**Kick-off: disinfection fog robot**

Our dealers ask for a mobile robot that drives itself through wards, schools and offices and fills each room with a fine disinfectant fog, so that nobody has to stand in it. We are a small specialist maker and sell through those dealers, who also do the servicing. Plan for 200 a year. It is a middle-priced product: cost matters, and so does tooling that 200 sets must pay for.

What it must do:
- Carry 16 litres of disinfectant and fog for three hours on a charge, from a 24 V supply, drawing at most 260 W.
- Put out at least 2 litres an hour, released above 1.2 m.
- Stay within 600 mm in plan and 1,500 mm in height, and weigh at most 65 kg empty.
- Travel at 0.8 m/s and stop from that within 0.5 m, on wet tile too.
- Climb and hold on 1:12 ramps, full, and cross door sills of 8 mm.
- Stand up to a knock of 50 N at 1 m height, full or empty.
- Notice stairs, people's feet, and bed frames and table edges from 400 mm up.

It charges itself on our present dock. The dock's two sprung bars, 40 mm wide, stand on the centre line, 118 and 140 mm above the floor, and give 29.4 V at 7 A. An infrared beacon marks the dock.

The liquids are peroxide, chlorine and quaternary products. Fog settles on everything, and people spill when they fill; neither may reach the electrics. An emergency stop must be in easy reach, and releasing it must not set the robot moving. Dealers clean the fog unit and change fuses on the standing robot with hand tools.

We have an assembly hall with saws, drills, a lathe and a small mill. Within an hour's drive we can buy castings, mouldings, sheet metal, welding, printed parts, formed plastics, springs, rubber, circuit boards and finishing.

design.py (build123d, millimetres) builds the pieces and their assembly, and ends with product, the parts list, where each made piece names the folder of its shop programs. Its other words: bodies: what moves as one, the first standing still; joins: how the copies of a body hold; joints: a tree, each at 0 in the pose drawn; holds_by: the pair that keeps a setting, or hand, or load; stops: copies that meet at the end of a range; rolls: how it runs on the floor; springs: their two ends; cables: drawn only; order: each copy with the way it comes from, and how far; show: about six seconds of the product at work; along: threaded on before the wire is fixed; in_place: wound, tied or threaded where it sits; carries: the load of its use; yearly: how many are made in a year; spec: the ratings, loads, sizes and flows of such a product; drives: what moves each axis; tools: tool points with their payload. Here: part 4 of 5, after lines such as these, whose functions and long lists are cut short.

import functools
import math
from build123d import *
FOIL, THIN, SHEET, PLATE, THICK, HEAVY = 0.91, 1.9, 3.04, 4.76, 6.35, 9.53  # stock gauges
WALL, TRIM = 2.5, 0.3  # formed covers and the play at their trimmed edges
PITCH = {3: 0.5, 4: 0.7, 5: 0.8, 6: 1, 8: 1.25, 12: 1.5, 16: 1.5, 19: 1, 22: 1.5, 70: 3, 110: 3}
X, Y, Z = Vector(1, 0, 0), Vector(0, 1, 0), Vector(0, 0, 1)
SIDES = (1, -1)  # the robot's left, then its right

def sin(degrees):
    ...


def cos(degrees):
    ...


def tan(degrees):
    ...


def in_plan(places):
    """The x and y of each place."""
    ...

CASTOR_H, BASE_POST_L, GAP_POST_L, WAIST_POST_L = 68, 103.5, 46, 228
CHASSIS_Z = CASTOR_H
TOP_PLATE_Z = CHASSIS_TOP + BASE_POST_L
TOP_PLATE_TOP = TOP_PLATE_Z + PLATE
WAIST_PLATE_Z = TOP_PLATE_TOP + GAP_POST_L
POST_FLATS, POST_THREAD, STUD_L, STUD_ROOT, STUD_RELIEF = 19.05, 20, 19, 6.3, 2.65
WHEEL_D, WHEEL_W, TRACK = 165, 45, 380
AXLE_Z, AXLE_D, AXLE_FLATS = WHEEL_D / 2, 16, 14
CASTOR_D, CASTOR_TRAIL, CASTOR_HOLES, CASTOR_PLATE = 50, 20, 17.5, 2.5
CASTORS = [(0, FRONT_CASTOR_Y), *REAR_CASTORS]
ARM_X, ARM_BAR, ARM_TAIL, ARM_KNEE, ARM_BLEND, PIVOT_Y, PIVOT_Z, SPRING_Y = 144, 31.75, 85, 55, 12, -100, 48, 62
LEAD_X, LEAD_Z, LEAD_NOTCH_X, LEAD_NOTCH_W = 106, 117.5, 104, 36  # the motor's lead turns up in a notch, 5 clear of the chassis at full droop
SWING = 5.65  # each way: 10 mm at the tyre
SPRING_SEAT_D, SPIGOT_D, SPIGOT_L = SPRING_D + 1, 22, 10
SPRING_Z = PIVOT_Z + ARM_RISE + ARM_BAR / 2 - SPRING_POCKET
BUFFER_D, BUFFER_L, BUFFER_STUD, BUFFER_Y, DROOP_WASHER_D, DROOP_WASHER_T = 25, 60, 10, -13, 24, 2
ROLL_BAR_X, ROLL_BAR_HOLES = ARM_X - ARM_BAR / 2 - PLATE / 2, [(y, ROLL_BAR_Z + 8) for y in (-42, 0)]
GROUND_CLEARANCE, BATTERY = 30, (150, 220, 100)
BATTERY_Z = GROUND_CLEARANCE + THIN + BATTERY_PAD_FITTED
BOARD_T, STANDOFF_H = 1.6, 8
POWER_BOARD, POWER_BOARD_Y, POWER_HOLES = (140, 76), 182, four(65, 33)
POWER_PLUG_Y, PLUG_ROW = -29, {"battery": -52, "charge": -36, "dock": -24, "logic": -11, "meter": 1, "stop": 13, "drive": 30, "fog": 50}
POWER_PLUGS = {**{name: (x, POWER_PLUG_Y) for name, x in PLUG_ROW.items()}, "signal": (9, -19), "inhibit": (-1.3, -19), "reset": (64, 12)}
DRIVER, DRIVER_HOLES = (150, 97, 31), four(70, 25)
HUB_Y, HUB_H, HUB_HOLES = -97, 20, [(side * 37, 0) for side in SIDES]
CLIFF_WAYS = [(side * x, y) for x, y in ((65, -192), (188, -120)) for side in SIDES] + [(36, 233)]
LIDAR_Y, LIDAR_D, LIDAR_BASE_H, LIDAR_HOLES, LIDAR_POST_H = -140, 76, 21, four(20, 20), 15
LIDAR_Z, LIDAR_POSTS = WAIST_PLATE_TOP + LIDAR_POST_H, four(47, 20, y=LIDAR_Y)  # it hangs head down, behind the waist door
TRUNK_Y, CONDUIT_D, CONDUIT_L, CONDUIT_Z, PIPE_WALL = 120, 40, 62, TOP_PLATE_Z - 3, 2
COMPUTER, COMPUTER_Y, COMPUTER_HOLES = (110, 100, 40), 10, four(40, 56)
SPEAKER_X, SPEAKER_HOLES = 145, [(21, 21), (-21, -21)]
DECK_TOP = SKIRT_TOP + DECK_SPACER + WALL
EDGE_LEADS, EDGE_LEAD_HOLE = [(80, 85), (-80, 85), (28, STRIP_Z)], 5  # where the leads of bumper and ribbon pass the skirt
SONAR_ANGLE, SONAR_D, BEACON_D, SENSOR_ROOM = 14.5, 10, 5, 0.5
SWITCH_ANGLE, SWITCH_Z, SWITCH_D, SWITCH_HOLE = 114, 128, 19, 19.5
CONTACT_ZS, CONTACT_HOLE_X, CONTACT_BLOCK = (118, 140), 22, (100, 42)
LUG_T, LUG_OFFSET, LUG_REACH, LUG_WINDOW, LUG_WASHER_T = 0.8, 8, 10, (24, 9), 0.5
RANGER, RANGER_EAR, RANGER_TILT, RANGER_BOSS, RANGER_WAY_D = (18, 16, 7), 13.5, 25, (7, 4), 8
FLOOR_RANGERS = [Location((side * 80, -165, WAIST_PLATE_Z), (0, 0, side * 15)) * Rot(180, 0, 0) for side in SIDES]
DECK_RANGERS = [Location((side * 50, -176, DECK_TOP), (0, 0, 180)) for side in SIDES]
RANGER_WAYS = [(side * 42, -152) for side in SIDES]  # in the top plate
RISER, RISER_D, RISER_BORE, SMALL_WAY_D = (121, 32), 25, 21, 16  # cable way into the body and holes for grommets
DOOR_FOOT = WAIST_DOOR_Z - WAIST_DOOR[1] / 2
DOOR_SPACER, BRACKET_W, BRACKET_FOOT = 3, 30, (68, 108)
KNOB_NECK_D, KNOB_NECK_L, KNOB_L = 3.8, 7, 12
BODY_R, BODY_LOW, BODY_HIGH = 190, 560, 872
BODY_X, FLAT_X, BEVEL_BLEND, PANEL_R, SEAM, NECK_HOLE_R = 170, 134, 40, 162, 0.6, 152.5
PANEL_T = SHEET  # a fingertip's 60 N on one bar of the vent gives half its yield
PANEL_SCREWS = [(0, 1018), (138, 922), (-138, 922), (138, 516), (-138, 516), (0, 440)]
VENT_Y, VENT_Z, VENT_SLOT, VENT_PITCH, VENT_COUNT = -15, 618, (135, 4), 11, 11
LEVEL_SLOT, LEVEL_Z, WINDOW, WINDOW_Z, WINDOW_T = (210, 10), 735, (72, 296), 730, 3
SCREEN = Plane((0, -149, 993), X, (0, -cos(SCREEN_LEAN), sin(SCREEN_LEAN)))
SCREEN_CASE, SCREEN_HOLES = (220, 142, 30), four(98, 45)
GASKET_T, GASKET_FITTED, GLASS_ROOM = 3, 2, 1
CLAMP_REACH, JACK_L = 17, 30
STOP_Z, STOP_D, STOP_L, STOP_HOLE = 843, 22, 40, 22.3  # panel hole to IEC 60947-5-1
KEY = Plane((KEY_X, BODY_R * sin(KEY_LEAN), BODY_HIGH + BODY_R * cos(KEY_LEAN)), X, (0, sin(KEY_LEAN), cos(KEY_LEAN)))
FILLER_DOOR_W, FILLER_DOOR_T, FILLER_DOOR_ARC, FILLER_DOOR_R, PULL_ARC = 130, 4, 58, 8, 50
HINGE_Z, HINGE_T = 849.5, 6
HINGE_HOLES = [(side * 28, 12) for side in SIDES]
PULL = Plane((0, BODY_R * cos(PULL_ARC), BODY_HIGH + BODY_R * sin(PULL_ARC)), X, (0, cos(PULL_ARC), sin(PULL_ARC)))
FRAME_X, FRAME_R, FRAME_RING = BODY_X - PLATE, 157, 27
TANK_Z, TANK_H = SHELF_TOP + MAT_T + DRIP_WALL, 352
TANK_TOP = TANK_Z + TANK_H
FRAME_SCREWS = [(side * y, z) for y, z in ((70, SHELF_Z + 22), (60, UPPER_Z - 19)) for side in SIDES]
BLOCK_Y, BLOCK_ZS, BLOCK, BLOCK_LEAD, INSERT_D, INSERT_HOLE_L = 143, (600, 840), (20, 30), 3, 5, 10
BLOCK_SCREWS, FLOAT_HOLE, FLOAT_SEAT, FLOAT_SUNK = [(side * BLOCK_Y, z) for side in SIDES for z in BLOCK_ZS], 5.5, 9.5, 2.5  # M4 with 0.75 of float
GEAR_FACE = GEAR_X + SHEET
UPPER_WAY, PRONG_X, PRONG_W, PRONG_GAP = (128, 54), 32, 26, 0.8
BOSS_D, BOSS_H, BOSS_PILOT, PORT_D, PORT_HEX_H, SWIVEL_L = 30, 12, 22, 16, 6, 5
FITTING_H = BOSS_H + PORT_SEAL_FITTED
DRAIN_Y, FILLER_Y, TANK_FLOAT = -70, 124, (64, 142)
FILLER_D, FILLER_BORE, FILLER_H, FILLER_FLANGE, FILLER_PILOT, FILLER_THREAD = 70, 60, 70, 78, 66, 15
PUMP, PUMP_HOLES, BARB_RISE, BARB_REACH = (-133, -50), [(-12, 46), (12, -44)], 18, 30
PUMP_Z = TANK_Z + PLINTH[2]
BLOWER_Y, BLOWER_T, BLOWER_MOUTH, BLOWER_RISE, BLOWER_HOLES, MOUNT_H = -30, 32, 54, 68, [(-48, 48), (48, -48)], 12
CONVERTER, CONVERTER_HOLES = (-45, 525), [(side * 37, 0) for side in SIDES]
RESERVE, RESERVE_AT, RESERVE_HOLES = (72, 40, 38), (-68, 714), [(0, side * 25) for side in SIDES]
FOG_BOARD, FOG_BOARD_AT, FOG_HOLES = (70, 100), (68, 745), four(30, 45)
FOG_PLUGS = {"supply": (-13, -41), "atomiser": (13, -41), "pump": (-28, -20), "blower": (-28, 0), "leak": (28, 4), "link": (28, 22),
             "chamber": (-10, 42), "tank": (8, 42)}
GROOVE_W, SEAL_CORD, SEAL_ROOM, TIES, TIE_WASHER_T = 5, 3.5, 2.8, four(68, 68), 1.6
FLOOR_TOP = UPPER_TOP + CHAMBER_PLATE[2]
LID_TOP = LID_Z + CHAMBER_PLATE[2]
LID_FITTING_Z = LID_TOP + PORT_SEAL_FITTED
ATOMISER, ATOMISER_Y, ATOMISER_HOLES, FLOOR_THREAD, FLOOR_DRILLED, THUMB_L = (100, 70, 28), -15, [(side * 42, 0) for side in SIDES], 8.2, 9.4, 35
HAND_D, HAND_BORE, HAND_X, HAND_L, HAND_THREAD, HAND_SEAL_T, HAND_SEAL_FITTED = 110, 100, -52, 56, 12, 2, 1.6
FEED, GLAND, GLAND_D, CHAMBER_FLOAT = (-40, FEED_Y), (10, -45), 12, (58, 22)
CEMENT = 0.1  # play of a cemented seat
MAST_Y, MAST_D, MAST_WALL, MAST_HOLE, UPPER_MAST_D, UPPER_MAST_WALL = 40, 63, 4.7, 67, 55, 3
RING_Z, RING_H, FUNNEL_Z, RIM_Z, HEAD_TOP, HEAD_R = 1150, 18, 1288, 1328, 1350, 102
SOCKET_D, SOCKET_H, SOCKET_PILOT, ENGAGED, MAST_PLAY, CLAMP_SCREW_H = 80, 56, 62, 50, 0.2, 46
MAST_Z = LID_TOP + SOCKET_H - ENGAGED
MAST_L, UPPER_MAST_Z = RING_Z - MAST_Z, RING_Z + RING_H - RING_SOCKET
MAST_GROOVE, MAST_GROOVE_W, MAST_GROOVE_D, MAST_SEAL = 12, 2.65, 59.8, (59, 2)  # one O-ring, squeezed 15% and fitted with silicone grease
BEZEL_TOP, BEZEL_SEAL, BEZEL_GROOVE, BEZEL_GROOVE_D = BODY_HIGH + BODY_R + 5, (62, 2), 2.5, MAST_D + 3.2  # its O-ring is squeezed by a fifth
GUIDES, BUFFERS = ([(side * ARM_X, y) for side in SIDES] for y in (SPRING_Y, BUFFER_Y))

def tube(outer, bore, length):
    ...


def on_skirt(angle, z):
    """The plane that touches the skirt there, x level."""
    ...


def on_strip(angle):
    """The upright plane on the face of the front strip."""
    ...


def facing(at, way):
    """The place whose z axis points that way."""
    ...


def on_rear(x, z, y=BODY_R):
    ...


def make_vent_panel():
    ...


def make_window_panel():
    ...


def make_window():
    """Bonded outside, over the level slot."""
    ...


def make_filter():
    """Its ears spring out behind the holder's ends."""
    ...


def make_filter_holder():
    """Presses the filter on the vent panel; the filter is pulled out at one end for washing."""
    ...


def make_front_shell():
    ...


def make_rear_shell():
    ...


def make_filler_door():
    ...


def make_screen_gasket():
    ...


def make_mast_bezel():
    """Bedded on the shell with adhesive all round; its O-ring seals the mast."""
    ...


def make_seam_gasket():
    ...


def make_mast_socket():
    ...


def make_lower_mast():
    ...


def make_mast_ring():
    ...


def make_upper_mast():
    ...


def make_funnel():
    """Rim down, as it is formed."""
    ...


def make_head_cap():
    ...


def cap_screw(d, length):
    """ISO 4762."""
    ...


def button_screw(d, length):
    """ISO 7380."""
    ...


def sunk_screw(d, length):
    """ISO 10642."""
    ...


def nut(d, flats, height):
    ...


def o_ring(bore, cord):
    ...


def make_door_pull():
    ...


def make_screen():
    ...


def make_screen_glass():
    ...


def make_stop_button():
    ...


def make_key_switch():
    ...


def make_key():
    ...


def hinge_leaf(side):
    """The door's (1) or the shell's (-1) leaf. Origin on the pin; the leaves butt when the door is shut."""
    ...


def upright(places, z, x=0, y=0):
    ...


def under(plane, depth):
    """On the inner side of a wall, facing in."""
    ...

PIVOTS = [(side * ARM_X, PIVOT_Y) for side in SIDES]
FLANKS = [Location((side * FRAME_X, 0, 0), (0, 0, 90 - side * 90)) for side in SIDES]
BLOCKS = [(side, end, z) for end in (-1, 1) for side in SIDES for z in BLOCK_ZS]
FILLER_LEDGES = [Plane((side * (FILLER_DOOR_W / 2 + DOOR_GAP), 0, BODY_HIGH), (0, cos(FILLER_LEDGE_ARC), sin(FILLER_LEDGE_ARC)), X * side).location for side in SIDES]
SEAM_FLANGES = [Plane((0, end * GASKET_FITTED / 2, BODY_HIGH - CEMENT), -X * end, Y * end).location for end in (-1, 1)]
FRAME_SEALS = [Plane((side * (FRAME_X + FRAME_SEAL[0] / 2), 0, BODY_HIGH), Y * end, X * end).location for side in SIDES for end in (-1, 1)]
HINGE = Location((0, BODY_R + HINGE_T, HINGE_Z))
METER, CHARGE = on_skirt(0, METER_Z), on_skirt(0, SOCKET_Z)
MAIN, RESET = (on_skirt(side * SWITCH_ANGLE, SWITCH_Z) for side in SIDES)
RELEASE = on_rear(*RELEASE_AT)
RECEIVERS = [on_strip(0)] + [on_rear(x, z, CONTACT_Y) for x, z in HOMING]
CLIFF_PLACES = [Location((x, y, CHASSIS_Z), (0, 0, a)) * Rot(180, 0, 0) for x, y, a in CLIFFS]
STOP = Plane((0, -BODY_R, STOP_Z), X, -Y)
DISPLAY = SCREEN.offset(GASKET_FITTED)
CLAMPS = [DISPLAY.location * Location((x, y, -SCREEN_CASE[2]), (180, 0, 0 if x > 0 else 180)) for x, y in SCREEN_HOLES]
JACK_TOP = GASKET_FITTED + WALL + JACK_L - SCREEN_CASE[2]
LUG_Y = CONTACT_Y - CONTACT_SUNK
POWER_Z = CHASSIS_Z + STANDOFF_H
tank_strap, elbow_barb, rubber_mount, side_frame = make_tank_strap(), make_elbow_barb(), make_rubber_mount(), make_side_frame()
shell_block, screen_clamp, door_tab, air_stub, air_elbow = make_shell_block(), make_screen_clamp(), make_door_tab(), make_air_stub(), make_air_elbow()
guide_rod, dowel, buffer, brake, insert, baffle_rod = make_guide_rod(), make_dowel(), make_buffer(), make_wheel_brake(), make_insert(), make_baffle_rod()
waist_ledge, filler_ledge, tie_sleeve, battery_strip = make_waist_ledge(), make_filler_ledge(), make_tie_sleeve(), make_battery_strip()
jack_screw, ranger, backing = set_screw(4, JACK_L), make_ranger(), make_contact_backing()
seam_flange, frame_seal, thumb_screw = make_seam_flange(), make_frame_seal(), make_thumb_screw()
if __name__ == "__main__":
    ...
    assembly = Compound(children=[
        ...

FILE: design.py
        *[place * tube(18, 6.4, TIE_WASHER_T) for place in upright(TIES, LID_TOP)],  # Tie washer
        *[place * cap_screw(6, 150) for place in upright(TIES, LID_TOP + TIE_WASHER_T)],  # Tie screw
        Location((0, MAST_Y, LID_TOP)) * make_mast_socket(),  # Mast socket-1
        facing((0, MAST_Y + MAST_GROOVE_D / 2 + 12, LID_TOP + CLAMP_SCREW_H), Y) * cap_screw(4, 12),  # Mast screw-1
        *[place * side_frame for place in FLANKS],  # Side frame
        *[facing((side * BODY_X, y, z), X * side) * sunk_screw(5, 10) for side in SIDES for y, z in FRAME_SCREWS],  # Frame screw
        Location() * make_front_shell(),  # Front shell-1
        Location() * make_rear_shell(),  # Rear shell-1
        *[place * seam_flange for place in SEAM_FLANGES],  # Seam flange
        SEAM_FLANGES[0] * Pos(0, 0, -GASKET_T) * make_seam_gasket(),  # Seam gasket-1
        *[place * frame_seal for place in FRAME_SEALS],  # Frame seal
        *[Plane((side * FRAME_X, end * BLOCK_Y, z), X * side, Z * side * end).location * shell_block for side, end, z in BLOCKS],  # Shell block
        *[facing((side * FRAME_X, end * BLOCK_Y, z), X * side) * insert for side, end, z in BLOCKS],  # Insert
        *[facing((side * (BODY_X - FLOAT_SUNK), end * BLOCK_Y, z), X * side) * button_screw(4, 10) for side, end, z in BLOCKS],  # Shell screw
        SCREEN.location * make_screen_gasket(),  # Screen gasket-1
        DISPLAY.location * make_screen(),  # Screen-1
        DISPLAY.location * make_screen_glass(),  # Screen glass-1
        *[place * screen_clamp for place in CLAMPS],  # Screen clamp
        *[place * Pos(0, 0, PLATE) * cap_screw(4, 10) for place in CLAMPS],  # Screen screw
        *[place * Pos(CLAMP_REACH, 0, JACK_TOP) * jack_screw for place in CLAMPS],  # Jack screw
        STOP.location * make_stop_button(),  # Stop button-1
        under(STOP, WALL) * nut(STOP_D, 27, 5),  # Stop nut-1
        KEY.location * make_key_switch(),  # Key switch-1
        KEY.location * make_key(),  # Key-1
        Location() * make_mast_bezel(),  # Mast bezel-1
        Location((0, MAST_Y, BEZEL_TOP - BEZEL_GROOVE)) * o_ring(*BEZEL_SEAL),  # Bezel seal-1
        Location() * make_filler_door(),  # Filler door-1
        PULL.location * make_door_pull(),  # Door pull-1
        HINGE * hinge_leaf(-1),  # Fixed leaf-1
        HINGE * hinge_leaf(1),  # Door leaf-1
        *[facing((x, BODY_R - WALL, HINGE_Z - z), -Y) * button_screw(4, 8) for x, z in HINGE_HOLES],  # Hinge screw
        *[under(plane, FILLER_DOOR_T) * button_screw(4, 10) for plane in [on_rear(x, HINGE_Z + z) for x, z in HINGE_HOLES] + [PULL]],  # Door screw
        *[place * filler_ledge for place in FILLER_LEDGES],  # Filler ledge
        FLANKS[0] * Pos(PLATE, 0, 0) * make_vent_panel(),  # Vent panel-1
        Plane((BODY_X, VENT_Y, VENT_Z), Y, -X).location * make_filter(),  # Filter-1
        Plane((BODY_X, VENT_Y, VENT_Z), Z, -X).location * make_filter_holder(),  # Filter holder-1
        FLANKS[1] * Pos(PLATE, 0, 0) * make_window_panel(),  # Window panel-1
        Plane((-BODY_X - PANEL_T, 0, WINDOW_Z), Y, -X).location * make_window(),  # Window-1
        *[facing((side * (BODY_X + PANEL_T), y, z), X * side) * button_screw(5, 8) for side in SIDES for y, z in PANEL_SCREWS],  # Panel screw
        Location((0, MAST_Y, MAST_Z)) * make_lower_mast(),  # Lower mast-1
        Location((0, MAST_Y, MAST_Z + MAST_GROOVE)) * o_ring(*MAST_SEAL),  # Mast seal-1
        Location((0, MAST_Y, RING_Z)) * make_mast_ring(),  # Mast ring-1
        Location((0, MAST_Y, UPPER_MAST_Z)) * make_upper_mast(),  # Upper mast-1
        Location((0, MAST_Y, RIM_Z), (180, 0, 0)) * make_funnel(),  # Funnel-1
        Location((0, MAST_Y, RIM_Z + 1.5 * CEMENT)) * make_head_cap(),  # Head cap-1
    ])

# ---------------------------------------------------------------- product


def made(name, material, finish, *threads):
    return {name: {"folder": name.lower().replace(" ", "_").replace("-", "_"), "material": material, "finish": finish, **({"threads": list(threads)} if threads else {})}}


def unit(name, sold_as, material, finish, grams, *threads):
    return {name: {"bought": sold_as, "material": material, "finish": finish, "grams": grams, **({"threads": list(threads)} if threads else {})}}


def stock(size, *names, **words):
    return {name: {"bought": size, **words} for name in names}


def male(d, start, end, at=(0, 0), pitch=None):
    return {"male": True, "d": d, "pitch": pitch or PITCH[d], "from": [*at, start], "to": [*at, end]}


def female(d, start, end, at=(0, 0), pitch=None):
    return {**male(d, start, end, at, pitch), "male": False}


def leaf_threads(side):
    return [{"male": False, "d": 4, "pitch": PITCH[4], "from": [x, -HINGE_T, side * z], "to": [x, 0, side * z]} for x, z in HINGE_HOLES]


def some(name, first, last=None):
    """Copies 1 to first, or first to last."""
    return [f"{name}-{k}" for k in (range(first, last + 1) if last else range(1, first + 1))]


def put(copies, way=Z, travel=60, **words):
    return {"put": [copies] if isinstance(copies, str) else copies, "from": [round(v, 4) for v in way], "travel": travel, **words}


def group(name, first, *steps):
    return {"group": name, "steps": [{"put": [first] if isinstance(first, str) else first}, *steps]}


def cable(d, *corners, finish="black rubber", on=()):
    """A lead through the corners, each rounded to a little over three diameters. on: the bodies that carry its first points."""
    spots = [Vector(corner) for corner in corners]
    ways = [(b - a).normalized() for a, b in zip(spots, spots[1:])]
    through = [(spots[0], ways[0])]
    for spot, come, go in zip(spots[1:], ways, ways[1:]):
        reach = 3.3 * d * tan(come.get_angle(go) / 2)
        through += [(spot - come * reach, come), (spot + go * reach, go)]
    through.append((spots[-1], ways[-1]))
    return {"d": d, "finish": finish, "through": [[on[k] if k < len(on) else "frame", [round(v, 2) for v in at], [round(v, 3) for v in way]] for k, (at, way) in enumerate(through)]}


def power_plug(name, z=POWER_Z + BOARD_T, shift=0):
    """A plug of the power board, or the point above it."""
    x, y = POWER_PLUGS[name]
    return x + shift, POWER_BOARD_Y + y, z


def fog_plug(name, x=GEAR_FACE + STANDOFF_H + BOARD_T, z=None):
    """A plug of the fog board, or a point of the run that leads to it."""
    y, level = FOG_PLUGS[name]
    return x, FOG_BOARD_AT[0] + y, z or FOG_BOARD_AT[1] + level


def trunk(lane, z):
    """One of six lanes through the conduit."""
    return 10 * cos(60 * lane), TRUNK_Y + 10 * sin(60 * lane), z


def riser(lane, z, hole=RISER):
    """One of five lanes through a shelf."""
    return hole[0] + 6.5 * cos(90 + 72 * lane), hole[1] + 6.5 * sin(90 + 72 * lane), z


def behind(plane, depth, x=0):
    return plane.from_local_coords((x, 0, -depth))


def to_computer(lane, z):
    """From the conduit to a socket in the computer's back."""
    return trunk(lane, z), (trunk(lane, z)[0], COMPUTER_Y + COMPUTER[1] / 2, z)


def under_hub(x):
    """From a lane over the battery up into the sensor hub."""
    return (x, HUB_Y, OVER_BATTERY), (x, HUB_Y, TOP_PLATE_Z - HUB_H)


def from_cliff(k, x, y):
    """From a point of a cliff sensor's case to the foot of its grommet."""
    return (CLIFF_PLACES[k] * Pos(x, y, 11)).position, (*CLIFF_WAYS[k], CHASSIS_Z - 11)


def suspension(k, side):
    """The steps that build one wheel into its arm and clevis."""
    return group(f"suspension {k}", f"Arm-{k}",
                 put(f"Bush-{2 * k - 1}", X, 15), put(f"Bush-{2 * k}", -X, 15),
                 put([f"Wheel stator-{k}", f"Wheel brake-{k}", f"Wheel hub-{k}", f"Tyre-{k}"], -Z, 120),
                 put(f"Axle cap-{k}", -Z, 30), put(some("Axle screw", 4 * k - 3, 4 * k), -Z, 30),
                 put(f"Clevis-{k}", -Y, 50), put(f"Pivot pin-{k}", X * side, 60), put(f"E-clip-{k}", Z, 30), put(some("Dowel", 2 * k - 1, 2 * k), Z, 20))


def shell_block_steps(k, side, end, _):
    """A block takes its insert and is screwed to the side frame."""
    return group(f"block {k}", f"Shell block-{k}", put(f"Insert-{k}", X * side, 15)), put(f"@block {k}", Y * end, 60), put(f"Shell screw-{k}", X * side)


STEEL, ALLOY, BENT_ALLOY = "mild steel S235", "aluminium 6061-T6", "aluminium 5052-H32"
WHITE, BLACK, PIPE_GREY = "#eef1f4 plastic", "black plastic", "#8c9298 plastic"
STAINLESS = {"material": "stainless steel 316", "finish": "stainless steel"}
HUB_MOTOR = "hub servo motor 6.5 inch 24 V 150 W, direct drive, Hall sensors, 1024-line encoder and spring-applied brake 5 N m"
SWIVEL_BARB, SWIVEL_ELBOW = "swivel elbow hose barb M16 x 1.5 for 8 mm hose, EPDM seal", "swivel elbow M16 x 1.5 for 12 mm tube, EPDM seal"
CASTOR, WIDE_CASTOR = "swivel plate castor 50 mm, 40 kg, plate 47 x 47", "swivel plate castor 50 mm with wide wheel, 80 kg, plate 67 x 47"
LIDAR = "laser scanner 360 deg 12 m 5 V 2 W with brushless motor"
FAN = "blower 120 x 32 with brushless motor, 24 V 12 W, 50 m3/h"
PANEL = "touch screen 9 inch 24 V 8 W"
GAUGE = "panel battery meter 24 V 0.1 W, M19 x 1 neck"
FRICTION_HINGE = "torque hinge 80 mm 1 N m"
KEY_LOCK = "key switch 19 mm 24 V 2 A"
SIDE_NAMES = ("left", "right")
CASTOR_NAMES = ("front", "left rear", "right rear")
CASTOR_COPIES = [[f"{name} {part}-{k}" for part in ("plate", "fork", "wheel")] for name, k in (("Front castor", 1), ("Castor", 1), ("Castor", 2))]
DRIVER_Z, OVER_BATTERY, HUB_FRONT, HUB_Z = TOP_PLATE_Z - 18, BATTERY_Z + BATTERY[2] + 6.5, HUB_Y - 13, TOP_PLATE_Z - 11  # levels and faces that cables run to
BATTERY_TOP, HUB_REAR, UNDER_DECK = BATTERY_Z + BATTERY[2], HUB_Y + 13, TOP_PLATE_TOP + 7.5
DOOR_TILT, DOOR_PATH = {"at": [0, -170, DOOR_FOOT], "axis": [1, 0, 0], "angle": 2}, [[0, 0, 5.5], [0, -120, 0]]
CAP_PATH = [[-16, 0, 0], [0, 0, 25], [-80, 0, 0]]  # over the sight tube
FILLER_DOOR = ["Filler door-1", "Door leaf-1", "Door pull-1", *some("Door screw", 3)]
RED, GREY, YELLOW = "#b3261e rubber", "grey rubber", "#d9b21c rubber"

product = {
    "name": "Disinfection fog robot",
    "yearly": 200,
    "pieces": {
        **made("Chassis", STEEL, "black paint"), **made("Top plate", STEEL, "black paint"), **made("Waist plate", STEEL, "black paint"),
        **made("Base post", ALLOY, "aluminium"), **made("Waist post", ALLOY, "aluminium", female(8, 0, POST_THREAD), female(8, WAIST_POST_L, WAIST_POST_L - POST_THREAD)),
        **made("Gap post", ALLOY, "black anodised aluminium", female(8, 0, POST_THREAD), male(8, GAP_POST_L + STUD_L, GAP_POST_L + STUD_RELIEF)),
        **made("Arm", ALLOY, "aluminium"), **made("Clevis", ALLOY, "aluminium"), **made("Pivot pin", "stainless steel 303", "stainless steel"),
        **made("Axle cap", STEEL, "zinc steel"), **made("Spring", "spring steel", "blackened steel"), **made("Anti-roll bar", "structural steel S355", "zinc steel"),
        **made("Battery tray", STEEL, "black paint"), **made("Battery strap", STEEL, "zinc steel"), **made("Battery pad", "foam", "dark grey foam"),
        **made("Battery strip", "foam", "dark grey foam"),
        **made("Board hatch", STEEL, "black paint"), **made("Power board", "FR4", "green plastic"), **made("Fog board", "FR4", "green plastic"), **made("Conduit", "PVC", BLACK),
        **made("Skirt", "ABS", "#4f6fae plastic"), **made("Deck", "ABS", BLACK),
        **made("Front strip", "rubber EPDM", "#b9bcbd rubber"),
        **made("Sensor holder", "PA12", BLACK), **made("Contact block", "PA12", BLACK), **made("Contact backing", "PA12", BLACK),
        **made("Charging contact", "copper", "nickel"),
        **made("Waist", "ABS", WHITE), **made("Waist door", "ABS", WHITE), **made("Collar", "ABS", "#8b9094 plastic"),
        **made("Lidar bracket", STEEL, "zinc steel"), **made("Waist ledge", "PA12", WHITE), **made("Filler ledge", "PA12", WHITE),
        **made("Lower shelf", STEEL, "light grey paint"), **made("Upper shelf", STEEL, "light grey paint"), **made("Gear plate", STEEL, "light grey paint"),
        **made("Side frame", BENT_ALLOY, "aluminium"), **made("Vent panel", BENT_ALLOY, "#e6eaee paint"), **made("Window panel", BENT_ALLOY, "#e6eaee paint"),
        **made("Window", "acrylic", "clear"), **made("Filter", "foam", "black foam"), **made("Filter holder", BENT_ALLOY, "aluminium"),
        **made("Front shell", "ABS", WHITE), **made("Rear shell", "ABS", WHITE), **made("Filler door", "ABS", WHITE),
        **made("Shell block", "ABS", WHITE), **made("Screen clamp", STEEL, "zinc steel"), **made("Mast bezel", "resin", WHITE),
        **made("Screen gasket", "foam", "black foam"), **made("Seam flange", "ABS", WHITE), **made("Seam gasket", "foam", "black foam"),
        **made("Shelf kerb", "rubber EPDM", "black rubber"), **made("Spill well", "PA12", BLACK), **made("Tray outlet", "PA12", BLACK),

        **made("Mat", "rubber EPDM", "black rubber"), **made("Drip tray", "PVC", PIPE_GREY), **made("Tank", "HDPE", "#e4e2d6 plastic"),
        **made("Tank boss", "HDPE", "#e4e2d6 plastic"), **made("Tank pad", "foam", "dark grey foam"), **made("Sight tube", "PVC", "clear"),
        **made("Filler neck", "HDPE", "#e4e2d6 plastic", male(FILLER_D, FILLER_H, FILLER_H - FILLER_THREAD)),
        **made("Chamber floor", "PVC", PIPE_GREY), **made("Chamber wall", "PVC", PIPE_GREY), **made("Chamber lid", "PVC", PIPE_GREY),
        **made("Baffle", "PVC", PIPE_GREY), **made("Baffle rod", "PVC", PIPE_GREY), **made("Standpipe", "PVC", PIPE_GREY), **made("Tie sleeve", "PVC", PIPE_GREY),
        **made("Air pipe", "PVC", PIPE_GREY), **made("Air stub", "PVC", PIPE_GREY), **made("Blower adapter", "PA12", BLACK),
        **made("Mast socket", "PVC", PIPE_GREY), **made("Lower mast", "PVC", WHITE), **made("Mast ring", "PVC", WHITE), **made("Upper mast", "PVC", WHITE),
        **made("Funnel", "PVC", WHITE), **made("Head cap", "PVC", WHITE),
        **made("Door tab", "PA12", WHITE), **made("Pump plinth", "PVC", PIPE_GREY), **made("Blower seal", "foam", "black foam"),
        **unit("Wheel stator", HUB_MOTOR, "steel", "steel", 1500), **unit("Wheel hub", HUB_MOTOR, "aluminium", "dark grey paint", 1300),
        **unit("Wheel brake", HUB_MOTOR, "steel", "blackened steel", 380), **unit("Tyre", HUB_MOTOR, "rubber", "black rubber", 450),
        **unit("Castor plate", CASTOR, "steel", "zinc steel", 75), **unit("Castor fork", CASTOR, "steel", "zinc steel", 55), **unit("Castor wheel", CASTOR, "TPU", "dark grey rubber", 40),
        **unit("Front castor plate", WIDE_CASTOR, "steel", "zinc steel", 95), **unit("Front castor fork", WIDE_CASTOR, "steel", "zinc steel", 85),
        **unit("Front castor wheel", WIDE_CASTOR, "TPU", "dark grey rubber", 70),
        **unit("Bush", "flanged polymer plain bush 10 x 12 x 10", "acetal (POM)", "dark grey plastic", 1),
        **unit("Buffer", "rubber buffer 25 x 60 with M6 stud", "rubber", "black rubber", 40, male(6, BUFFER_STUD, 0)),
        **unit("Spring spigot", "threaded nylon spacer M8, 22 x 10", "PA6", BLACK, 3, female(8, 0, SPIGOT_L)),
        **unit("Droop nut", "nylon-insert nut M8 with captive 24 mm washer", "steel", "zinc steel", 12, female(8, 0, DROOP_WASHER_T + 9.2)),
        **unit("Battery", "lithium-ion battery pack 24 V 45 Ah with protection, thermistor and switch input", "ABS", "#1f4e9c plastic", 6500),
        **unit("Wheel driver", "two-channel servo driver 24 V 2 x 15 A, CAN, with two brake outputs, stop input and a spare input", "aluminium", "black anodised aluminium", 430),
        **unit("Sensor hub", "sensor interface module 5 V 1 W with monitored safety edge inputs and a stop contact", "ABS", BLACK, 45),
        **unit("Ranger", "laser time-of-flight distance sensor 4 m 100 Hz 5 V 0.2 W, with lead", "ABS", BLACK, 4),
        **unit("Edge ranger", "multizone laser time-of-flight distance sensor, 8 x 8 zones over 45 x 45 deg, 4 m 15 Hz 5 V 0.3 W, with lead", "ABS", BLACK, 4),
        **unit("Bumper", "pressure-sensitive safety edge 38 x 8, 0.91 m, with end caps, 8.2 kohm end resistor and lead", "rubber EPDM", "#34373b rubber", 260),
        **unit("Strip switch", "ribbon switch 25 mm on foam tape, 0.7 m, 5 V, with a 16.5 kohm resistor at each end and lead", "rubber EPDM", "#b9bcbd rubber", 20),
        **unit("Cliff sensor", "infrared distance sensor 5 V 0.1 W", "ABS", BLACK, 4), **unit("Sonar", "sealed ultrasonic sensor 10 mm 40 kHz 5 V", "aluminium", "black paint", 3),
        **unit("Dock receiver", "infrared receiver 5 mm 5 V", "PC", BLACK, 1),
        **unit("Lidar base", LIDAR, "ABS", BLACK, 120, *[female(3, 0, 7, hole) for hole in LIDAR_HOLES]), **unit("Lidar head", LIDAR, "ABS", BLACK, 70),
        **unit("Computer", "fanless computer 24 V 15 W with inertial unit, CAN and wireless network", "aluminium", "dark grey paint", 750),
        **unit("Speaker", "loudspeaker 50 mm 4 ohm 3 W", "steel", "black paint", 55),
        **unit("Meter case", GAUGE, "ABS", BLACK, 12, male(SWITCH_D, 0, -14)), **unit("Meter display", GAUGE, "glass", "#35e58a plastic", 2),
        **unit("Charge socket", "charging socket M12 30 V 7 A, three-pole with inhibit pin, with rubber cap", "PA6", "#23262b plastic", 10, male(12, 0, -14, pitch=1)),
        **unit("Main switch", "latching push switch 19 mm 24 V 2 A", "PA6", BLACK, 16, male(SWITCH_D, 0, -12)),
        **unit("Reset button", "momentary push switch 19 mm 24 V 2 A", "PA6", BLACK, 16, male(SWITCH_D, 0, -12)),
        **unit("Release button", "sealed momentary push switch 19 mm, two changeover contacts 24 V 2 A", "PA6", BLACK, 16, male(SWITCH_D, 0, -12)),
        **unit("Reserve battery", "primary lithium battery pack 24 V 1.5 Ah in a flanged case, with fuse, thermal protection and plug", "ABS", BLACK, 165),
        **unit("Switch nut", "panel nut M19 x 1", "brass", "nickel", 3, female(SWITCH_D, 0, 3)),
        **unit("Standoff", "male-female hexagon standoff M3 x 8", "brass", "brass", 2, male(3, 0, -4), female(3, STANDOFF_H, STANDOFF_H - 6)),
        **unit("Lidar post", "male-female hexagon standoff M3 x 15", "brass", "brass", 3, male(3, 0, -4), female(3, LIDAR_POST_H, LIDAR_POST_H - 6)),
        **unit("Ring terminal", "crimp ring terminal M3, 1.5 mm2, bent 90 deg", "copper", "tin", 0.6),
        **unit("Deck spacer", "nylon spacer 10 x 4.5 x 15", "PA6", BLACK, 1), **unit("Door spacer", "threaded nylon retainer M5, 12 x 3", "PA6", BLACK, 0.3, female(5, 0, DOOR_SPACER)),
        **unit("Knob", "captive knurled thumb screw M5 x 12", "steel", "blackened steel", 16, male(5, -KNOB_NECK_L, -KNOB_L)),
        **unit("Rim trim", "rubber edge trim for 2.5 mm sheet, 1.32 m", "rubber EPDM", "black rubber", 40),
        **unit("Collar bead", "elastic silicone adhesive, 12 ml", "silicone", "#8b9094 rubber", 13),
        **unit("Cover seal", "self-adhesive closed-cell sponge tape 4 x 1.5, 0.41 m", "foam", "black foam", 0.5),
        **unit("Frame seal", "self-adhesive closed-cell sponge strip 3 x 5, 0.25 m", "foam", "black foam", 1),
        **unit("Sill seal", "self-adhesive closed-cell sponge strip 6 x 3.5, 0.15 m", "foam", "black foam", 0.5),
        **unit("Door pull", "mushroom knob 16 mm with M4 thread", "PA6", WHITE, 2, female(4, 0, 8)),
        **unit("Leak probe", "conductive leak probe 5 V", "ABS", BLACK, 3),
        **unit("Strainer", "filler strainer 60 mm", "PP", WHITE, 17), **unit("Filler cap", "tank cap M70 x 3 with membrane vent", "PP", "#1f4e9c plastic", 35, female(FILLER_D, -14, 0)),
        **unit("Grommet", "pipe grommet 25 x 32", "rubber EPDM", "black rubber", 5), **unit("Cable grommet", "cable grommet 5 x 10", "rubber EPDM", "black rubber", 1),
        **unit("Riser grommet", "cable grommet 21 x 25", "rubber EPDM", "black rubber", 3), **unit("Hose grommet", "grommet 10 x 16", "rubber EPDM", "black rubber", 2),
        **unit("Tray grommet", "pipe grommet 18 x 24", "rubber EPDM", "black rubber", 3), **unit("Ranger grommet", "cable grommet 5 x 10 for 5 mm plate", "rubber EPDM", "black rubber", 1),
        **unit("Port seal", "flat sealing washer 16 x 22 x 1.5", "rubber EPDM", "black rubber", 0.3),
        **unit("Breather", "push-on cap 12 mm with membrane vent", "rubber EPDM", "black rubber", 2),
        **unit("Drain hose", "silicone hose 12 x 16, 0.5 m", "silicone", "#e9e9e2 rubber", 50), **unit("Drain clip", "band hose clip 16 mm", "stainless steel 316", "stainless steel", 2),
        **unit("Drain plug", "plug for 12 mm hose", "PP", WHITE, 3), **unit("Stowing clip", "self-adhesive clip for 16 mm hose", "PA6", BLACK, 2),
        **unit("Drain cock", "twist drain cock M16 x 1.5 for 12 mm hose, long stem", "PP", WHITE, 30, male(PORT_D, 0, -12)),
        **unit("Barb stud", SWIVEL_BARB, "PP", WHITE, 4, male(PORT_D, 0, -12)), **unit("Elbow barb", SWIVEL_BARB, "PP", WHITE, 4),
        **unit("Gauge stud", SWIVEL_ELBOW, "PVC", PIPE_GREY, 6, male(PORT_D, 0, -12)), **unit("Gauge elbow", SWIVEL_ELBOW, "PVC", PIPE_GREY, 12),
        **unit("Tank floats", "two-point float switch 305 mm, M16 x 1.5, 5 V", "PP", WHITE, 35, male(PORT_D, 0, -12)),
        **unit("Chamber floats", "two-point float switch 100 mm, M16 x 1.5, 5 V", "PP", WHITE, 20, male(PORT_D, 0, -12)),
        **unit("Tank strap", "webbing strap 25 mm with cam buckle", "fabric", "black fabric", 45),
        **unit("Pump", "diaphragm pump 24 V 10 W 1.5 L/min on rubber feet", "PP", BLACK, 260),
        **unit("Suction hose", "silicone hose 8 x 11", "silicone", "#e9e9e2 rubber", 3), **unit("Feed hose", "silicone hose 8 x 11, 0.5 m", "silicone", "#e9e9e2 rubber", 30),
        **unit("Hose clip", "band hose clip 11 mm", "stainless steel 316", "stainless steel", 1.5),
        **unit("Spill hose", "silicone hose 8 x 11, 0.4 m", "silicone", "#e9e9e2 rubber", 22), **unit("Overflow hose", "EPDM hose 16 x 20, 0.44 m", "rubber EPDM", "black rubber", 58),
        **unit("Overflow clip", "band hose clip 20 mm", "stainless steel 316", "stainless steel", 2.5), **unit("Overflow grommet", "pipe grommet 20 x 25", "rubber EPDM", "black rubber", 4),
        **unit("Rubber mount", "rubber bobbin mount 12 x 12 M4", "rubber", "black rubber", 4, male(4, 0, -5), female(4, MOUNT_H, MOUNT_H - 6)),
        **unit("Blower case", FAN, "PBT-GF30", BLACK, 170), **unit("Blower rotor", FAN, "PBT-GF30", BLACK, 80),
        **unit("Converter", "step-up converter 24 V to 36 V 5 A", "aluminium", "aluminium", 270),
        **unit("Air elbow", "PVC elbow 40 mm 90 deg", "PVC", PIPE_GREY, 60),
        **unit("Atomiser", "ultrasonic mist maker, six 20 mm discs 1.7 MHz, 36 V 150 W, with dry-run cut-out", "stainless steel 316", "stainless steel", 650),
        **unit("Atomiser screw", "knurled thumb screw DIN 464 M4 x 35", "stainless steel 316", "stainless steel", 11, male(4, -15, -THUMB_L)),
        **unit("Hand port", "PVC access spigot 110 mm, threaded M110 x 3", "PVC", PIPE_GREY, 130, male(HAND_D, 0, -HAND_THREAD)),
        **unit("Port cap", "PVC access cap M110 x 3", "PVC", PIPE_GREY, 100, female(HAND_D, -HAND_THREAD, 0)),
        **unit("Port gasket", "flat sealing ring 100 x 109 x 2", "rubber EPDM", "black rubber", 3.5),
        **unit("Screen", PANEL, "aluminium", "black paint", 950, *[female(4, -SCREEN_CASE[2], 8 - SCREEN_CASE[2], hole) for hole in SCREEN_HOLES]),
        **unit("Screen glass", PANEL, "glass", "#7d80b4 plastic", 55),
        **unit("Stop button", "latching emergency stop switch 22 mm, 2 NC 24 V 3 A", "PA6", "#a3222a plastic", 28, male(STOP_D, 0, -12)),
        **unit("Stop nut", "panel nut M22 x 1.5", "PA6", BLACK, 2, female(STOP_D, 0, 5)),
        **unit("Key switch", KEY_LOCK, "zinc", "chrome", 35, male(SWITCH_D, 0, -12)), **unit("Key", KEY_LOCK, "brass", "dark grey paint", 5),
        **unit("Fixed leaf", FRICTION_HINGE, "zinc", "white paint", 50, *leaf_threads(-1)), **unit("Door leaf", FRICTION_HINGE, "zinc", "white paint", 50, *leaf_threads(1)),
        # Screws of running gear, posts, tray, hatch, blower and screen go in with medium threadlocker; the axle screws take 3 N m
        **stock("ISO4762 M3x6", "Cliff screw", "Board screw", "Hub screw", "Speaker screw", "Computer screw", "Converter screw", "Reserve screw"),
        **stock("ISO4762 M3x8", "Lidar screw"), **stock("ISO4762 M4x8", "Driver screw", "Blower screw"), **stock("ISO4762 M4x10", "Screen screw"),
        **stock("ISO4026 M4x30", "Jack screw"), **stock("ISO4762 M5x8", "Foot screw"),
        **stock("ISO4762 M3x12", "Pump screw", **STAINLESS),
        **stock("ISO4762 M4x12", "Mast screw", **STAINLESS), **stock("ISO4762 M6x150", "Tie screw", **STAINLESS),
        **stock("ISO4762 M6x20", "Axle screw", "Clevis screw", "Bar screw"), **stock("ISO2338 6x16", "Dowel"), **stock("ISO4762 M8x20", "Post screw"), **stock("ROD M8x150", "Guide rod"),
        **stock("ISO7380 M3x6", "Waist screw"), **stock("ISO7380 M3x8", "Ranger screw"), **stock("ISO7380 M4x8", "Gear plate screw"), **stock("ISO7380 M4x25", "Deck screw"),
        **stock("ISO7380 M4x8", "Hinge screw", **STAINLESS), **stock("ISO7380 M4x10", "Door screw", **STAINLESS), **stock("ISO7380 M5x8", "Panel screw", "Hatch screw", **STAINLESS),
        **stock("ISO7380 M5x8", "Castor screw"), **stock("ISO7380 M4x10", "Shell screw"), **stock("ISO7380 M8x20", "Shelf screw"),
        **stock("ISO10642 M3x12", "Contact screw", **STAINLESS), **stock("ISO7380 M4x16", "Cover screw", **STAINLESS), **stock("ISO10642 M5x10", "Frame screw"),
        **stock("TAPPING 2.9x9.5", "Holder screw", finish="#4f6fae paint"), **stock("INSERT M4x8", "Insert", "Cover insert"),
        **stock("ISO4032 M8", "Guide nut"), **unit("Tie washer", "large washer ISO 7093 M6", "stainless steel 316", "stainless steel", 3),
        **stock("CLINCH M4", "Gear plate nut"), **stock("CLINCH M5", "Frame nut"), **stock("CLINCH M6", "Tie nut"),
        **stock("ISO4032 M3", "Contact nut", "Ranger nut"), **stock("DIN137 M3", "Terminal washer"), **stock("ISO4035 M12x1", "Socket nut"), **stock("DIN6799 8", "E-clip"), **stock("GLAND M12", "Gland"),
        **stock("ORING 59x2", "Mast seal", material="rubber EPDM"), **stock("ORING 152.5x3.5", "Lid seal", material="rubber EPDM"),  # both 50 Shore A
        **stock("ORING 62x2", "Bezel seal", material="rubber EPDM"), **stock("ORING 69x2", "Neck seal", material="rubber EPDM"),
    },
    "bodies": {
        "frame": ["Chassis-1"],
        **{f"{name} arm": [f"Arm-{k}", f"Wheel stator-{k}", f"Wheel brake-{k}", f"Axle cap-{k}",
                           *some("Bush", 2 * k - 1, 2 * k), *some("Axle screw", 4 * k - 3, 4 * k), *some("Bar screw", 2 * k - 1, 2 * k)] for k, name in enumerate(SIDE_NAMES, 1)},
        **{f"{name} wheel": [f"Wheel hub-{k}", f"Tyre-{k}"] for k, name in enumerate(SIDE_NAMES, 1)},
        **{f"{name} fork": [fork] for name, (_, fork, _) in zip(CASTOR_NAMES, CASTOR_COPIES)},
        **{f"{name} roller": [wheel] for name, (_, _, wheel) in zip(CASTOR_NAMES, CASTOR_COPIES)},
        "scanner": ["Lidar head-1"],
        "impeller": ["Blower rotor-1"],
        "door": FILLER_DOOR,
    },
    "joins": [
        *[[f"Bush-{k}", f"Arm-{(k + 1) // 2}", "press"] for k in range(1, 5)],
        *[[f"Dowel-{k}", f"Clevis-{(k + 1) // 2}", "press"] for k in range(1, 5)],
        ["Battery pad-1", "Battery tray-1", "glue"], ["Strip switch-1", "Skirt-1", "glue"], ["Front strip-1", "Strip switch-1", "glue"], ["Bumper-1", "Skirt-1", "glue"],
        *[[strip, "Battery-1", "glue"] for strip in some("Battery strip", 4)],
        ["Cover seal-1", "Contact block-1", "glue"], *[[f"Contact backing-{k}", "Skirt-1", "glue"] for k in (1, 2)], *[[f"Cover insert-{k}", f"Contact backing-{k}", "press"] for k in (1, 2)],
        *[[sensor, "Sensor holder-1", "glue"] for sensor in (*some("Sonar", 2), "Dock receiver-1")], *[[sensor, "Contact block-1", "glue"] for sensor in some("Dock receiver", 2, 3)],
        ["Meter display-1", "Meter case-1", "glue"], ["Screen glass-1", "Screen-1", "glue"], ["Screen gasket-1", "Front shell-1", "glue"],
        ["Collar-1", "Collar bead-1", "glue"], ["Collar bead-1", "Waist-1", "glue"], ["Rim trim-1", "Waist-1", "glue"], ["Conduit-1", "Top plate-1", "glue"],
        *[[piece, "Waist door-1", "glue"] for piece in ("Door spacer-1", *some("Door tab", 2))], *[[piece, "Drip tray-1", "glue"] for piece in ("Leak probe-1", "Pump plinth-1")],
        *[[ledge, "Waist-1", "glue"] for ledge in some("Waist ledge", 2)], *[[ledge, "Rear shell-1", "glue"] for ledge in some("Filler ledge", 2)],
        *[[copy, sheet, "press"] for sheet, nuts in (("Lower shelf-1", some("Frame nut", 6)), ("Upper shelf-1", some("Frame nut", 7, 10) + some("Tie nut", 4)),
                                                    ("Lidar bracket-1", ["Frame nut-11"]), ("Gear plate-1", some("Gear plate nut", 4))) for copy in nuts],
        *[[fitting, "Tank-1", "weld"] for fitting in (*some("Tank boss", 4), "Filler neck-1")],  # spin-welded
        ["Sight tube-1", "Gauge elbow-1", "glue"], ["Breather-1", "Sight tube-1", "press"],
        # the hoses are drawn at their free size where they are stretched over their barbs
        ["Suction hose-1", "Elbow barb-1", "press"], ["Suction hose-1", "Pump-1", "press"], ["Feed hose-1", "Pump-1", "press"], ["Feed hose-1", "Elbow barb-2", "press"],
        ["Drain hose-1", "Drain cock-1", "press"], ["Drain clip-1", "Drain hose-1", "clamp"], ["Drain plug-1", "Drain hose-1", "press"], ["Stowing clip-1", "Waist post-4", "glue"],
        *[[f"Hose clip-{k}", "Suction hose-1" if k < 3 else "Feed hose-1", "clamp"] for k in range(1, 5)],
        ["Spill hose-1", "Spill well-1", "press"], ["Spill hose-1", "Tray outlet-1", "press"], *[[clip, "Spill hose-1", "clamp"] for clip in some("Hose clip", 5, 6)],
        ["Overflow hose-1", "Tray outlet-1", "press"], ["Overflow clip-1", "Overflow hose-1", "clamp"], ["Tray outlet-1", "Drip tray-1", "glue"],
        ["Neck seal-1", "Filler neck-1", "press"], ["Sill seal-1", "Spill well-1", "glue"],
        *[[pad, "Upper shelf-1", "glue"] for pad in some("Tank pad", 2)], *[[pad, "Gear plate-1", "glue"] for pad in some("Tank pad", 3, 4)],
        *[[strap, held, "tie"] for strap in some("Tank strap", 2) for held in ("Tank-1", "Gear plate-1")],
        ["Blower seal-1", "Blower case-1", "glue"], ["Blower adapter-1", "Blower case-1", "glue"], ["Air pipe-1", "Blower adapter-1", "glue"],
        # solvent cement
        ["Chamber wall-1", "Chamber floor-1", "glue"], ["Hand port-1", "Chamber wall-1", "glue"], ["Standpipe-1", "Chamber floor-1", "glue"], ["Air stub-1", "Chamber lid-1", "glue"],
        ["Air elbow-1", "Air stub-1", "glue"], ["Air stub-2", "Air elbow-1", "glue"], ["Air elbow-2", "Air stub-2", "glue"],
        ["Mast socket-1", "Chamber lid-1", "glue"], *[[rod, held, "glue"] for rod in some("Baffle rod", 2) for held in ("Chamber lid-1", "Baffle-1")],
        ["Mast ring-1", "Lower mast-1", "glue"], ["Upper mast-1", "Mast ring-1", "glue"], ["Funnel-1", "Upper mast-1", "glue"], ["Head cap-1", "Funnel-1", "glue"],
        *[[f"Shell block-{k}", "Front shell-1" if k < 5 else "Rear shell-1", "glue"] for k in range(1, 9)],
        *[[f"Insert-{k}", f"Shell block-{k}", "press"] for k in range(1, 9)],
        ["Mast bezel-1", "Rear shell-1", "glue"], ["Filter holder-1", "Vent panel-1", "glue"], ["Window-1", "Window panel-1", "glue"],
        ["Seam flange-1", "Front shell-1", "glue"], ["Seam flange-2", "Rear shell-1", "glue"], ["Seam gasket-1", "Seam flange-1", "glue"],
        *[[f"Frame seal-{k}", f"Side frame-{(k + 1) // 2}", "glue"] for k in range(1, 5)], ["Shelf kerb-1", "Upper shelf-1", "glue"],
        ["Filter-1", "Filter holder-1", "rests"],  # it is also squeezed by 30% and caught by its ears
    ],
    "joints": [
        # on a level floor the arms stand at 0; they droop where the floor dips
        *[{"name": f"{name} suspension", "type": "hinge", "on": "frame", "moves": f"{name} arm", "at": [*pivot, PIVOT_Z], "axis": [1, 0, 0], "range": [-SWING, SWING]}
          for name, pivot in zip(SIDE_NAMES, PIVOTS)],
        *[{"name": f"{name} drive", "type": "hinge", "on": f"{name} arm", "moves": f"{name} wheel", "at": [side * TRACK / 2, 0, AXLE_Z], "axis": [1, 0, 0]} for name, side in zip(SIDE_NAMES, SIDES)],
        *[{"name": f"{name} swivel", "type": "hinge", "on": "frame", "moves": f"{name} fork", "at": [x, y, CHASSIS_Z - 8], "axis": [0, 0, 1]} for name, (x, y) in zip(CASTOR_NAMES, CASTORS)],
        *[{"name": f"{name} castor", "type": "hinge", "on": f"{name} fork", "moves": f"{name} roller", "at": [x, y - CASTOR_TRAIL, CASTOR_D / 2], "axis": [1, 0, 0]}
          for name, (x, y) in zip(CASTOR_NAMES, CASTORS)],
        {"name": "lidar", "type": "hinge", "on": "frame", "moves": "scanner", "at": [0, LIDAR_Y, LIDAR_Z - LIDAR_BASE_H - 3], "axis": [0, 0, 1]},
        {"name": "blower", "type": "hinge", "on": "frame", "moves": "impeller", "at": [GEAR_FACE + MOUNT_H + 8, BLOWER_Y, VENT_Z], "axis": [1, 0, 0]},
        {"name": "filler door", "type": "hinge", "on": "frame", "moves": "door", "at": list(HINGE.position), "axis": [-1, 0, 0], "range": [0, 180], "holds_by": ["Door leaf-1", "Fixed leaf-1"]},
    ],
    "stops": [
        *[{"joint": f"{name} suspension", "at": side * SWING, "between": [f"Arm-{k}", f"{stop}-{k}"]} for k, name in enumerate(SIDE_NAMES, 1) for side, stop in zip(SIDES, ("Buffer", "Droop nut"))],
        {"joint": "filler door", "at": 0, "between": ["Filler door-1", "Filler ledge-1"]},
        {"joint": "filler door", "at": 180, "between": ["Door leaf-1", "Fixed leaf-1"]},
    ],
    "springs": [
        *[{"copy": f"Spring-{k}", "from": [f"{name} arm", [*guide, SPRING_Z]], "to": ["frame", [*guide, TOP_PLATE_Z]]} for k, (name, guide) in enumerate(zip(SIDE_NAMES, GUIDES), 1)],
        {"copy": "Anti-roll bar-1", **{end: [f"{name} arm", [side * ROLL_BAR_X, *ROLL_BAR_HOLES[1]]] for end, name, side in zip(("from", "to"), SIDE_NAMES, SIDES)}},
    ],
    "rolls": {"along": [0, -1, 0], "wheels": [*[[f"{name} drive", f"Tyre-{k}"] for k, name in enumerate(SIDE_NAMES, 1)],
                                               *[[f"{name} castor", wheel] for name, (_, _, wheel) in zip(CASTOR_NAMES, CASTOR_COPIES)]]},
    "drives": [
        # the controller keeps to 0.8 m/s ahead, 0.5 m/s while fogging, 0.3 m/s within 1 m of what isn't on its map and 0.2 m/s astern, and stops when a floor ranger or a cliff sensor loses the floor
        *[{"joint": f"{name} drive", "by": [f"Wheel stator-{k}", f"Wheel hub-{k}"], "rated": 5, "peak": 12, "speed": 720, "brake": True} for k, name in enumerate(SIDE_NAMES, 1)],
        {"joint": "lidar", "by": ["Lidar base-1", "Lidar head-1"], "rated": 0.01, "peak": 0.02, "speed": 3600},
        {"joint": "blower", "by": ["Blower case-1", "Blower rotor-1"], "rated": 0.02, "peak": 0.04, "speed": 21600},
    ],
    "tools": [{"on": "Tank-1", "at": [0, 25, TANK_Z + TANK_H / 2], "payload_kg": 16}],
    "carries": [{"on": ["Tank-1"], "newtons": 160}],
    # Rails. Battery 24 V 45 Ah, woken by the main switch -> power board, 30 A fuse:
    #   logic 24 V, 5 A fuse: computer 0.6 A and meter; the computer gives the screen 24 V 0.4 A, the fog board's controller 24 V 20 mA, and lidar and sensor hub 5 V 0.8 A by USB
    #   drive 24 V, 20 A fuse, behind the stop relay: wheel driver, 2 x 4 A running and 2 x 15 A peak in the phases, 2 x 0.4 A in the brakes
    #   fog 24 V, 10 A fuse, behind the stop relay: fog board, which has a 2 A fuse for pump and blower; converter 36 V 4.2 A for the atomiser
    #   charge 29.4 V 7 A: socket and dock contacts have a 10 A fuse and blocking diodes each, so neither makes the other live.
    #     The charger's plug ties the socket's third pin to minus, which holds the stop relay open: the robot can't drive while it is plugged in
    # Wheel motors (phases, Halls, encoder and brake in one lead): wheel driver, commanded over CAN. Lidar motor: the lidar's own driver.
    #   While the release button is held, it takes both brake leads from the driver to the reserve battery (24 V 0.8 A, over an hour in all), so the robot
    #   is wheeled away with the stop pressed, the key off, a fuse blown or the battery flat.
    # Stop, first channel: key switch and one contact of the stop button, in series with the stop relay's coil. The relay closes again only by the reset button,
    #   which first charges the drive and fog rails through 22 ohm. Second channel: the button's other contact, to the driver's stop input, which drops the brakes.
    #   The driver reports its supply over CAN, so the computer finds a relay that stays shut; its spare input reads the dock contacts.
    # Sonars, cliff sensors, deck rangers and dock receivers: sensor hub. Floor rangers: the computer. Speakers: the computer's amplifier.
    # Bumper and strip switch: the hub's edge inputs. A touch or a broken lead opens its stop contact, which lies in series with the driver's stop input.
    #   The strip switch's lead leaves between its ends, so each end has a resistor; together they make 8.2 kohm, and a break on either side shows.
    #   A knock elsewhere shows in the inertial unit and in the wheels' current, and the computer stops the drives.
    # Blower, pump and converter: a MOSFET each on the fog board. Floats and leak probe: its inputs, read also while the robot is stopped. Its link is 5 V serial.
    # The leads are tied to posts and plates, with slack at the hatch, the contact block, the battery and the shells; ties and slack aren't drawn
    "cables": [
        # the battery's leads leave by its top, so that they pass the chassis with it
        cable(8, (PLUG_ROW["battery"], 95, BATTERY_TOP), (PLUG_ROW["battery"], 95, 165), power_plug("battery", 165), power_plug("battery"), finish=RED),
        cable(3, behind(MAIN, 20), behind(MAIN, 28), (170, 97, 127), (95, 97, 152), (55, 97, 152), (55, 97, BATTERY_TOP)),
        cable(3, behind(RESET, 20), behind(RESET, 28), (-170, 97, 127), (-120, 165, 150), power_plug("reset", 150), power_plug("reset"), finish=YELLOW),
        cable(5, behind(CHARGE, 14, -2), behind(CHARGE, 40, -2), (-36, -150, OVER_BATTERY), power_plug("charge", OVER_BATTERY), power_plug("charge"), finish=RED),
        cable(2.5, behind(CHARGE, 14, 3), behind(CHARGE, 40, 3), (-30, -150, OVER_BATTERY), (-30, 135, OVER_BATTERY), power_plug("inhibit", OVER_BATTERY), power_plug("inhibit"), finish=YELLOW),
        *[cable(3, (-LUG_OFFSET, LUG_Y - LUG_REACH, z), (-LUG_OFFSET, 215, z), power_plug("dock", z - 8, shift), power_plug("dock", shift=shift), finish=finish)
          for z, shift, finish in zip(CONTACT_ZS, (-2.5, 2.5), ("black rubber", RED))],
        cable(3, behind(METER, 14), behind(METER, 35), (-24, -150, OVER_BATTERY), (-24, 128, OVER_BATTERY), power_plug("meter", OVER_BATTERY), power_plug("meter")),
        cable(7, power_plug("drive"), power_plug("drive", DRIVER_Z), (PLUG_ROW["drive"], DRIVER[1] / 2, DRIVER_Z), finish=RED),
        cable(3, power_plug("signal"), power_plug("signal", DRIVER_Z), (20, 135, DRIVER_Z), (20, DRIVER[1] / 2, DRIVER_Z), finish=YELLOW),
        # the motor leads run forward in a loop that takes up the arms' travel
        *[cable(6, *[(side * x, y, z) for x, y, z in ((ARM_X - 18, 0, AXLE_Z), (LEAD_X, 0, AXLE_Z), (LEAD_X, -20, LEAD_Z), (LEAD_X, PIVOT_Y - 15, LEAD_Z), (LEAD_X, PIVOT_Y - 15, DRIVER_Z),
                                                      (LEAD_X, -5, DRIVER_Z), (DRIVER[0] / 2 - 11, -5, DRIVER_Z))], on=[f"{name} arm"] * 5) for side, name in zip(SIDES, SIDE_NAMES)],
        cable(5, power_plug("logic"), power_plug("logic", 108), trunk(3, 130), *to_computer(3, 254), finish=RED),
        cable(4, (trunk(4, 0)[0], DRIVER[1] / 2, DRIVER_Z), trunk(4, DRIVER_Z), *to_computer(4, 247), finish=GREY),  # CAN
        cable(4, (0, LIDAR_Y, LIDAR_Z), (0, LIDAR_Y, 280), (35, -95, 280), (35, -68, 256), (35, COMPUTER_Y - COMPUTER[1] / 2, 256), finish=GREY),
        cable(4, *under_hub(0)[::-1], trunk(5, OVER_BATTERY), *to_computer(5, 254), finish=GREY),
        *[cable(3, behind(on_strip(side * SONAR_ANGLE), 16), behind(on_strip(side * SONAR_ANGLE), 40), (side * 12, -178, 116), (side * 12, -130, HUB_Z), (side * 12, HUB_FRONT, HUB_Z)) for side in SIDES],
        cable(3, behind(on_strip(0), 16), behind(on_strip(0), 40), (0, -178, 116), (0, -130, HUB_Z), (0, HUB_FRONT, HUB_Z)),
        *[cable(3, behind(plane, 16), behind(plane, 35), (side * 44, 185, OVER_BATTERY), (side * 44, -56, OVER_BATTERY), (side * 26, -68, HUB_Z), (side * 26, HUB_REAR, HUB_Z))
          for side, plane in zip(SIDES, RECEIVERS[1:])],
        *[cable(3, behind(on_skirt(*spot), 0), behind(on_skirt(*spot), 18), (side * 220, -100, 110), (side * 110, -80, 142), (side * 60, -89, 171), (side * 31, -89, 171))
          for side, spot in zip(SIDES, EDGE_LEADS)],
        cable(2.5, behind(on_skirt(*EDGE_LEADS[2]), 0), behind(on_skirt(*EDGE_LEADS[2]), 25), (18.5, -172, 135), (18.5, -130, HUB_Z), (18.5, HUB_FRONT, HUB_Z)),
        cable(3, (0, HUB_REAR, HUB_Z), (0, -DRIVER[1] / 2, HUB_Z), finish=YELLOW),
        *[cable(2.5, (x, y, DECK_TOP - RANGER_BOSS[1]), (x, y, UNDER_DECK), (*way, UNDER_DECK), (*way, HUB_Z + 3), (way[0], HUB_Y - 8, HUB_Z + 3), (side * 31, HUB_Y - 8, HUB_Z + 3))
          for side, (x, y), way in zip(SIDES, in_plan(DECK_RANGERS), RANGER_WAYS)],
        *[cable(2.5, (x, y, WAIST_PLATE_Z + RANGER_BOSS[1]), (x, y, 243), (side * 48, -60, 243), (side * 48, COMPUTER_Y - COMPUTER[1] / 2, 243)) for side, (x, y) in zip(SIDES, in_plan(FLOOR_RANGERS))],
        *[cable(2.5, *from_cliff(k, 0, -6.5), (*CLIFF_WAYS[k], 90), (side * 52, -160, HUB_Z), (side * 25, -130, HUB_Z), (side * 25, HUB_FRONT, HUB_Z)) for k, side in enumerate(SIDES)],
        *[cable(2.5, *from_cliff(k, side * 10, -6.5), (*CLIFF_WAYS[k], 100), (side * 110, -92, 145), (side * 60, HUB_Y, 163), (side * 31, HUB_Y, 163)) for k, side in enumerate(SIDES, 2)],
        cable(2.5, *from_cliff(4, -14.75, -3), (*CLIFF_WAYS[4], 90), (20, 205, OVER_BATTERY), *under_hub(20)),
        *[cable(3, (side * COMPUTER[0] / 2, 0, 248), (side * (SPEAKER_X - 16), 0, 248)) for side in SIDES],
        # stop loops, four cores: power board, key switch, stop button
        cable(4, power_plug("stop"), power_plug("stop", 108), trunk(1, 130), trunk(1, 320), (50, 10, 360), (122, 10, 385), riser(3, 420), riser(3, 476), (154, 30, 510), (154, 72, 560), (154, 72, 790),
              riser(0, 820, UPPER_WAY), riser(0, 990, UPPER_WAY), behind(KEY, 45, 3), behind(KEY, 28, 3), finish=YELLOW),
        cable(4, behind(KEY, 28, -3), behind(KEY, 48, -3), (92, 22, 986), (92, -70, 986), (92, -105, STOP_Z + 4), (0, -105, STOP_Z + 4), behind(STOP, STOP_L) + Z * 4, finish=YELLOW),
        cable(6, (COMPUTER[0] / 2, 24, 252), riser(2, 252), riser(2, 535), (120.5, 30, 565), (120.5, 30, 600), (117, 66, 640), (154, 63, 690), (154, 63, 778), riser(3, 816, UPPER_WAY), riser(3, 900, UPPER_WAY),
              (108, 30, 935), (108, -90, 965), behind(DISPLAY, SCREEN_CASE[2] + 28, 75), behind(DISPLAY, SCREEN_CASE[2], 75), finish=GREY),
        cable(4, (COMPUTER[0] / 2, 40, 252), riser(1, 252), riser(1, 555), (117, 96, 600), (117, 96, 660), fog_plug("link", 142, 690), fog_plug("link", 142), fog_plug("link"), finish=GREY),
        cable(6, power_plug("fog"), power_plug("fog", 108), trunk(0, 128), trunk(0, 300), (62, 50, 330), (128, 50, 380), riser(0, 425), riser(0, 575),
              fog_plug("supply", 126, 610), fog_plug("supply", 146, 650), fog_plug("supply", 146), fog_plug("supply"), finish=RED),
        # brake release: reserve battery to the button, and four cores from there to the brake terminals at the wheel driver
        *[cable(2, (130, -50 - shift, RESERVE_AT[1] + RESERVE[1] / 2), (130, -50 - shift, 770), (114.5, -50 - shift, 806 + shift), (114.5, 125, 806 + shift),
                behind(RELEASE, 38, 3) + Z * (3 + shift), behind(RELEASE, 20, 3) + Z * (3 + shift), finish=finish) for shift, finish in ((1.2, RED), (-1.2, "black rubber"))],
        cable(4, behind(RELEASE, 20, -3), behind(RELEASE, 36, -3), (145, 122, 770), (145, 108, 505), riser(4, 482), riser(4, 330), (105, 105, 305), (10, 155, 290), trunk(2, 270), trunk(2, 151),
              (-2, 95, 151), (-2, DRIVER[1] / 2, 151), finish=YELLOW),
        cable(3, fog_plug("blower"), fog_plug("blower", 141), fog_plug("blower", 141, 660), (141, BLOWER_MOUTH / 2, 660)),
        cable(4, fog_plug("pump"), fog_plug("pump", 136), fog_plug("pump", 136, 575), (146, 5, 550), (146, 5, 480), (140, -138, 494), (PUMP[0], -138, PUMP_Z + 32), (PUMP[0], PUMP[1] - 38, PUMP_Z + 32)),
        cable(5, fog_plug("atomiser"), fog_plug("atomiser", 138), fog_plug("atomiser", 138, CONVERTER[1]), (130, 5, CONVERTER[1]), (130, CONVERTER[0] + 31, CONVERTER[1]), finish=RED),
        cable(5, (130, CONVERTER[0] - 31, CONVERTER[1]), (130, -126, CONVERTER[1]), (130, -126, 865), (100, -62, 900), (100, -62, 1025), (*GLAND, 1025), (*GLAND, 940),
              (-38, -56, 930), (-38, -56, 890), (44, -44, 900), (44, -44, FLOOR_TOP + ATOMISER[2])),  # its loop lets the atomiser out through the hand port
        cable(2.5, (*CHAMBER_FLOAT, LID_FITTING_Z + 6), (*CHAMBER_FLOAT, 994), (85, 52, 994), riser(1, 975, UPPER_WAY), riser(1, 820, UPPER_WAY),
              fog_plug("chamber", 131, 803), fog_plug("chamber", 131), fog_plug("chamber")),
        cable(2.5, (*TANK_FLOAT, TANK_TOP + FITTING_H + 6), (*TANK_FLOAT, 858), (134, 122, 858), (134, 122, 778), fog_plug("tank", 134), fog_plug("tank")),
        cable(2.5, (13, 132, TANK_Z + 2.5), (45, 133, TANK_Z + 2.5), (85, 164, 516), (120, 150, 518), (132, 125, 540), (132, 120, 735), fog_plug("leak", 132), fog_plug("leak")),
    ],
    "order": [
        {"put": ["Chassis-1"]},
        *[put(copies, -Z) for copies in CASTOR_COPIES], put(some("Castor screw", 12), -Z, 70),
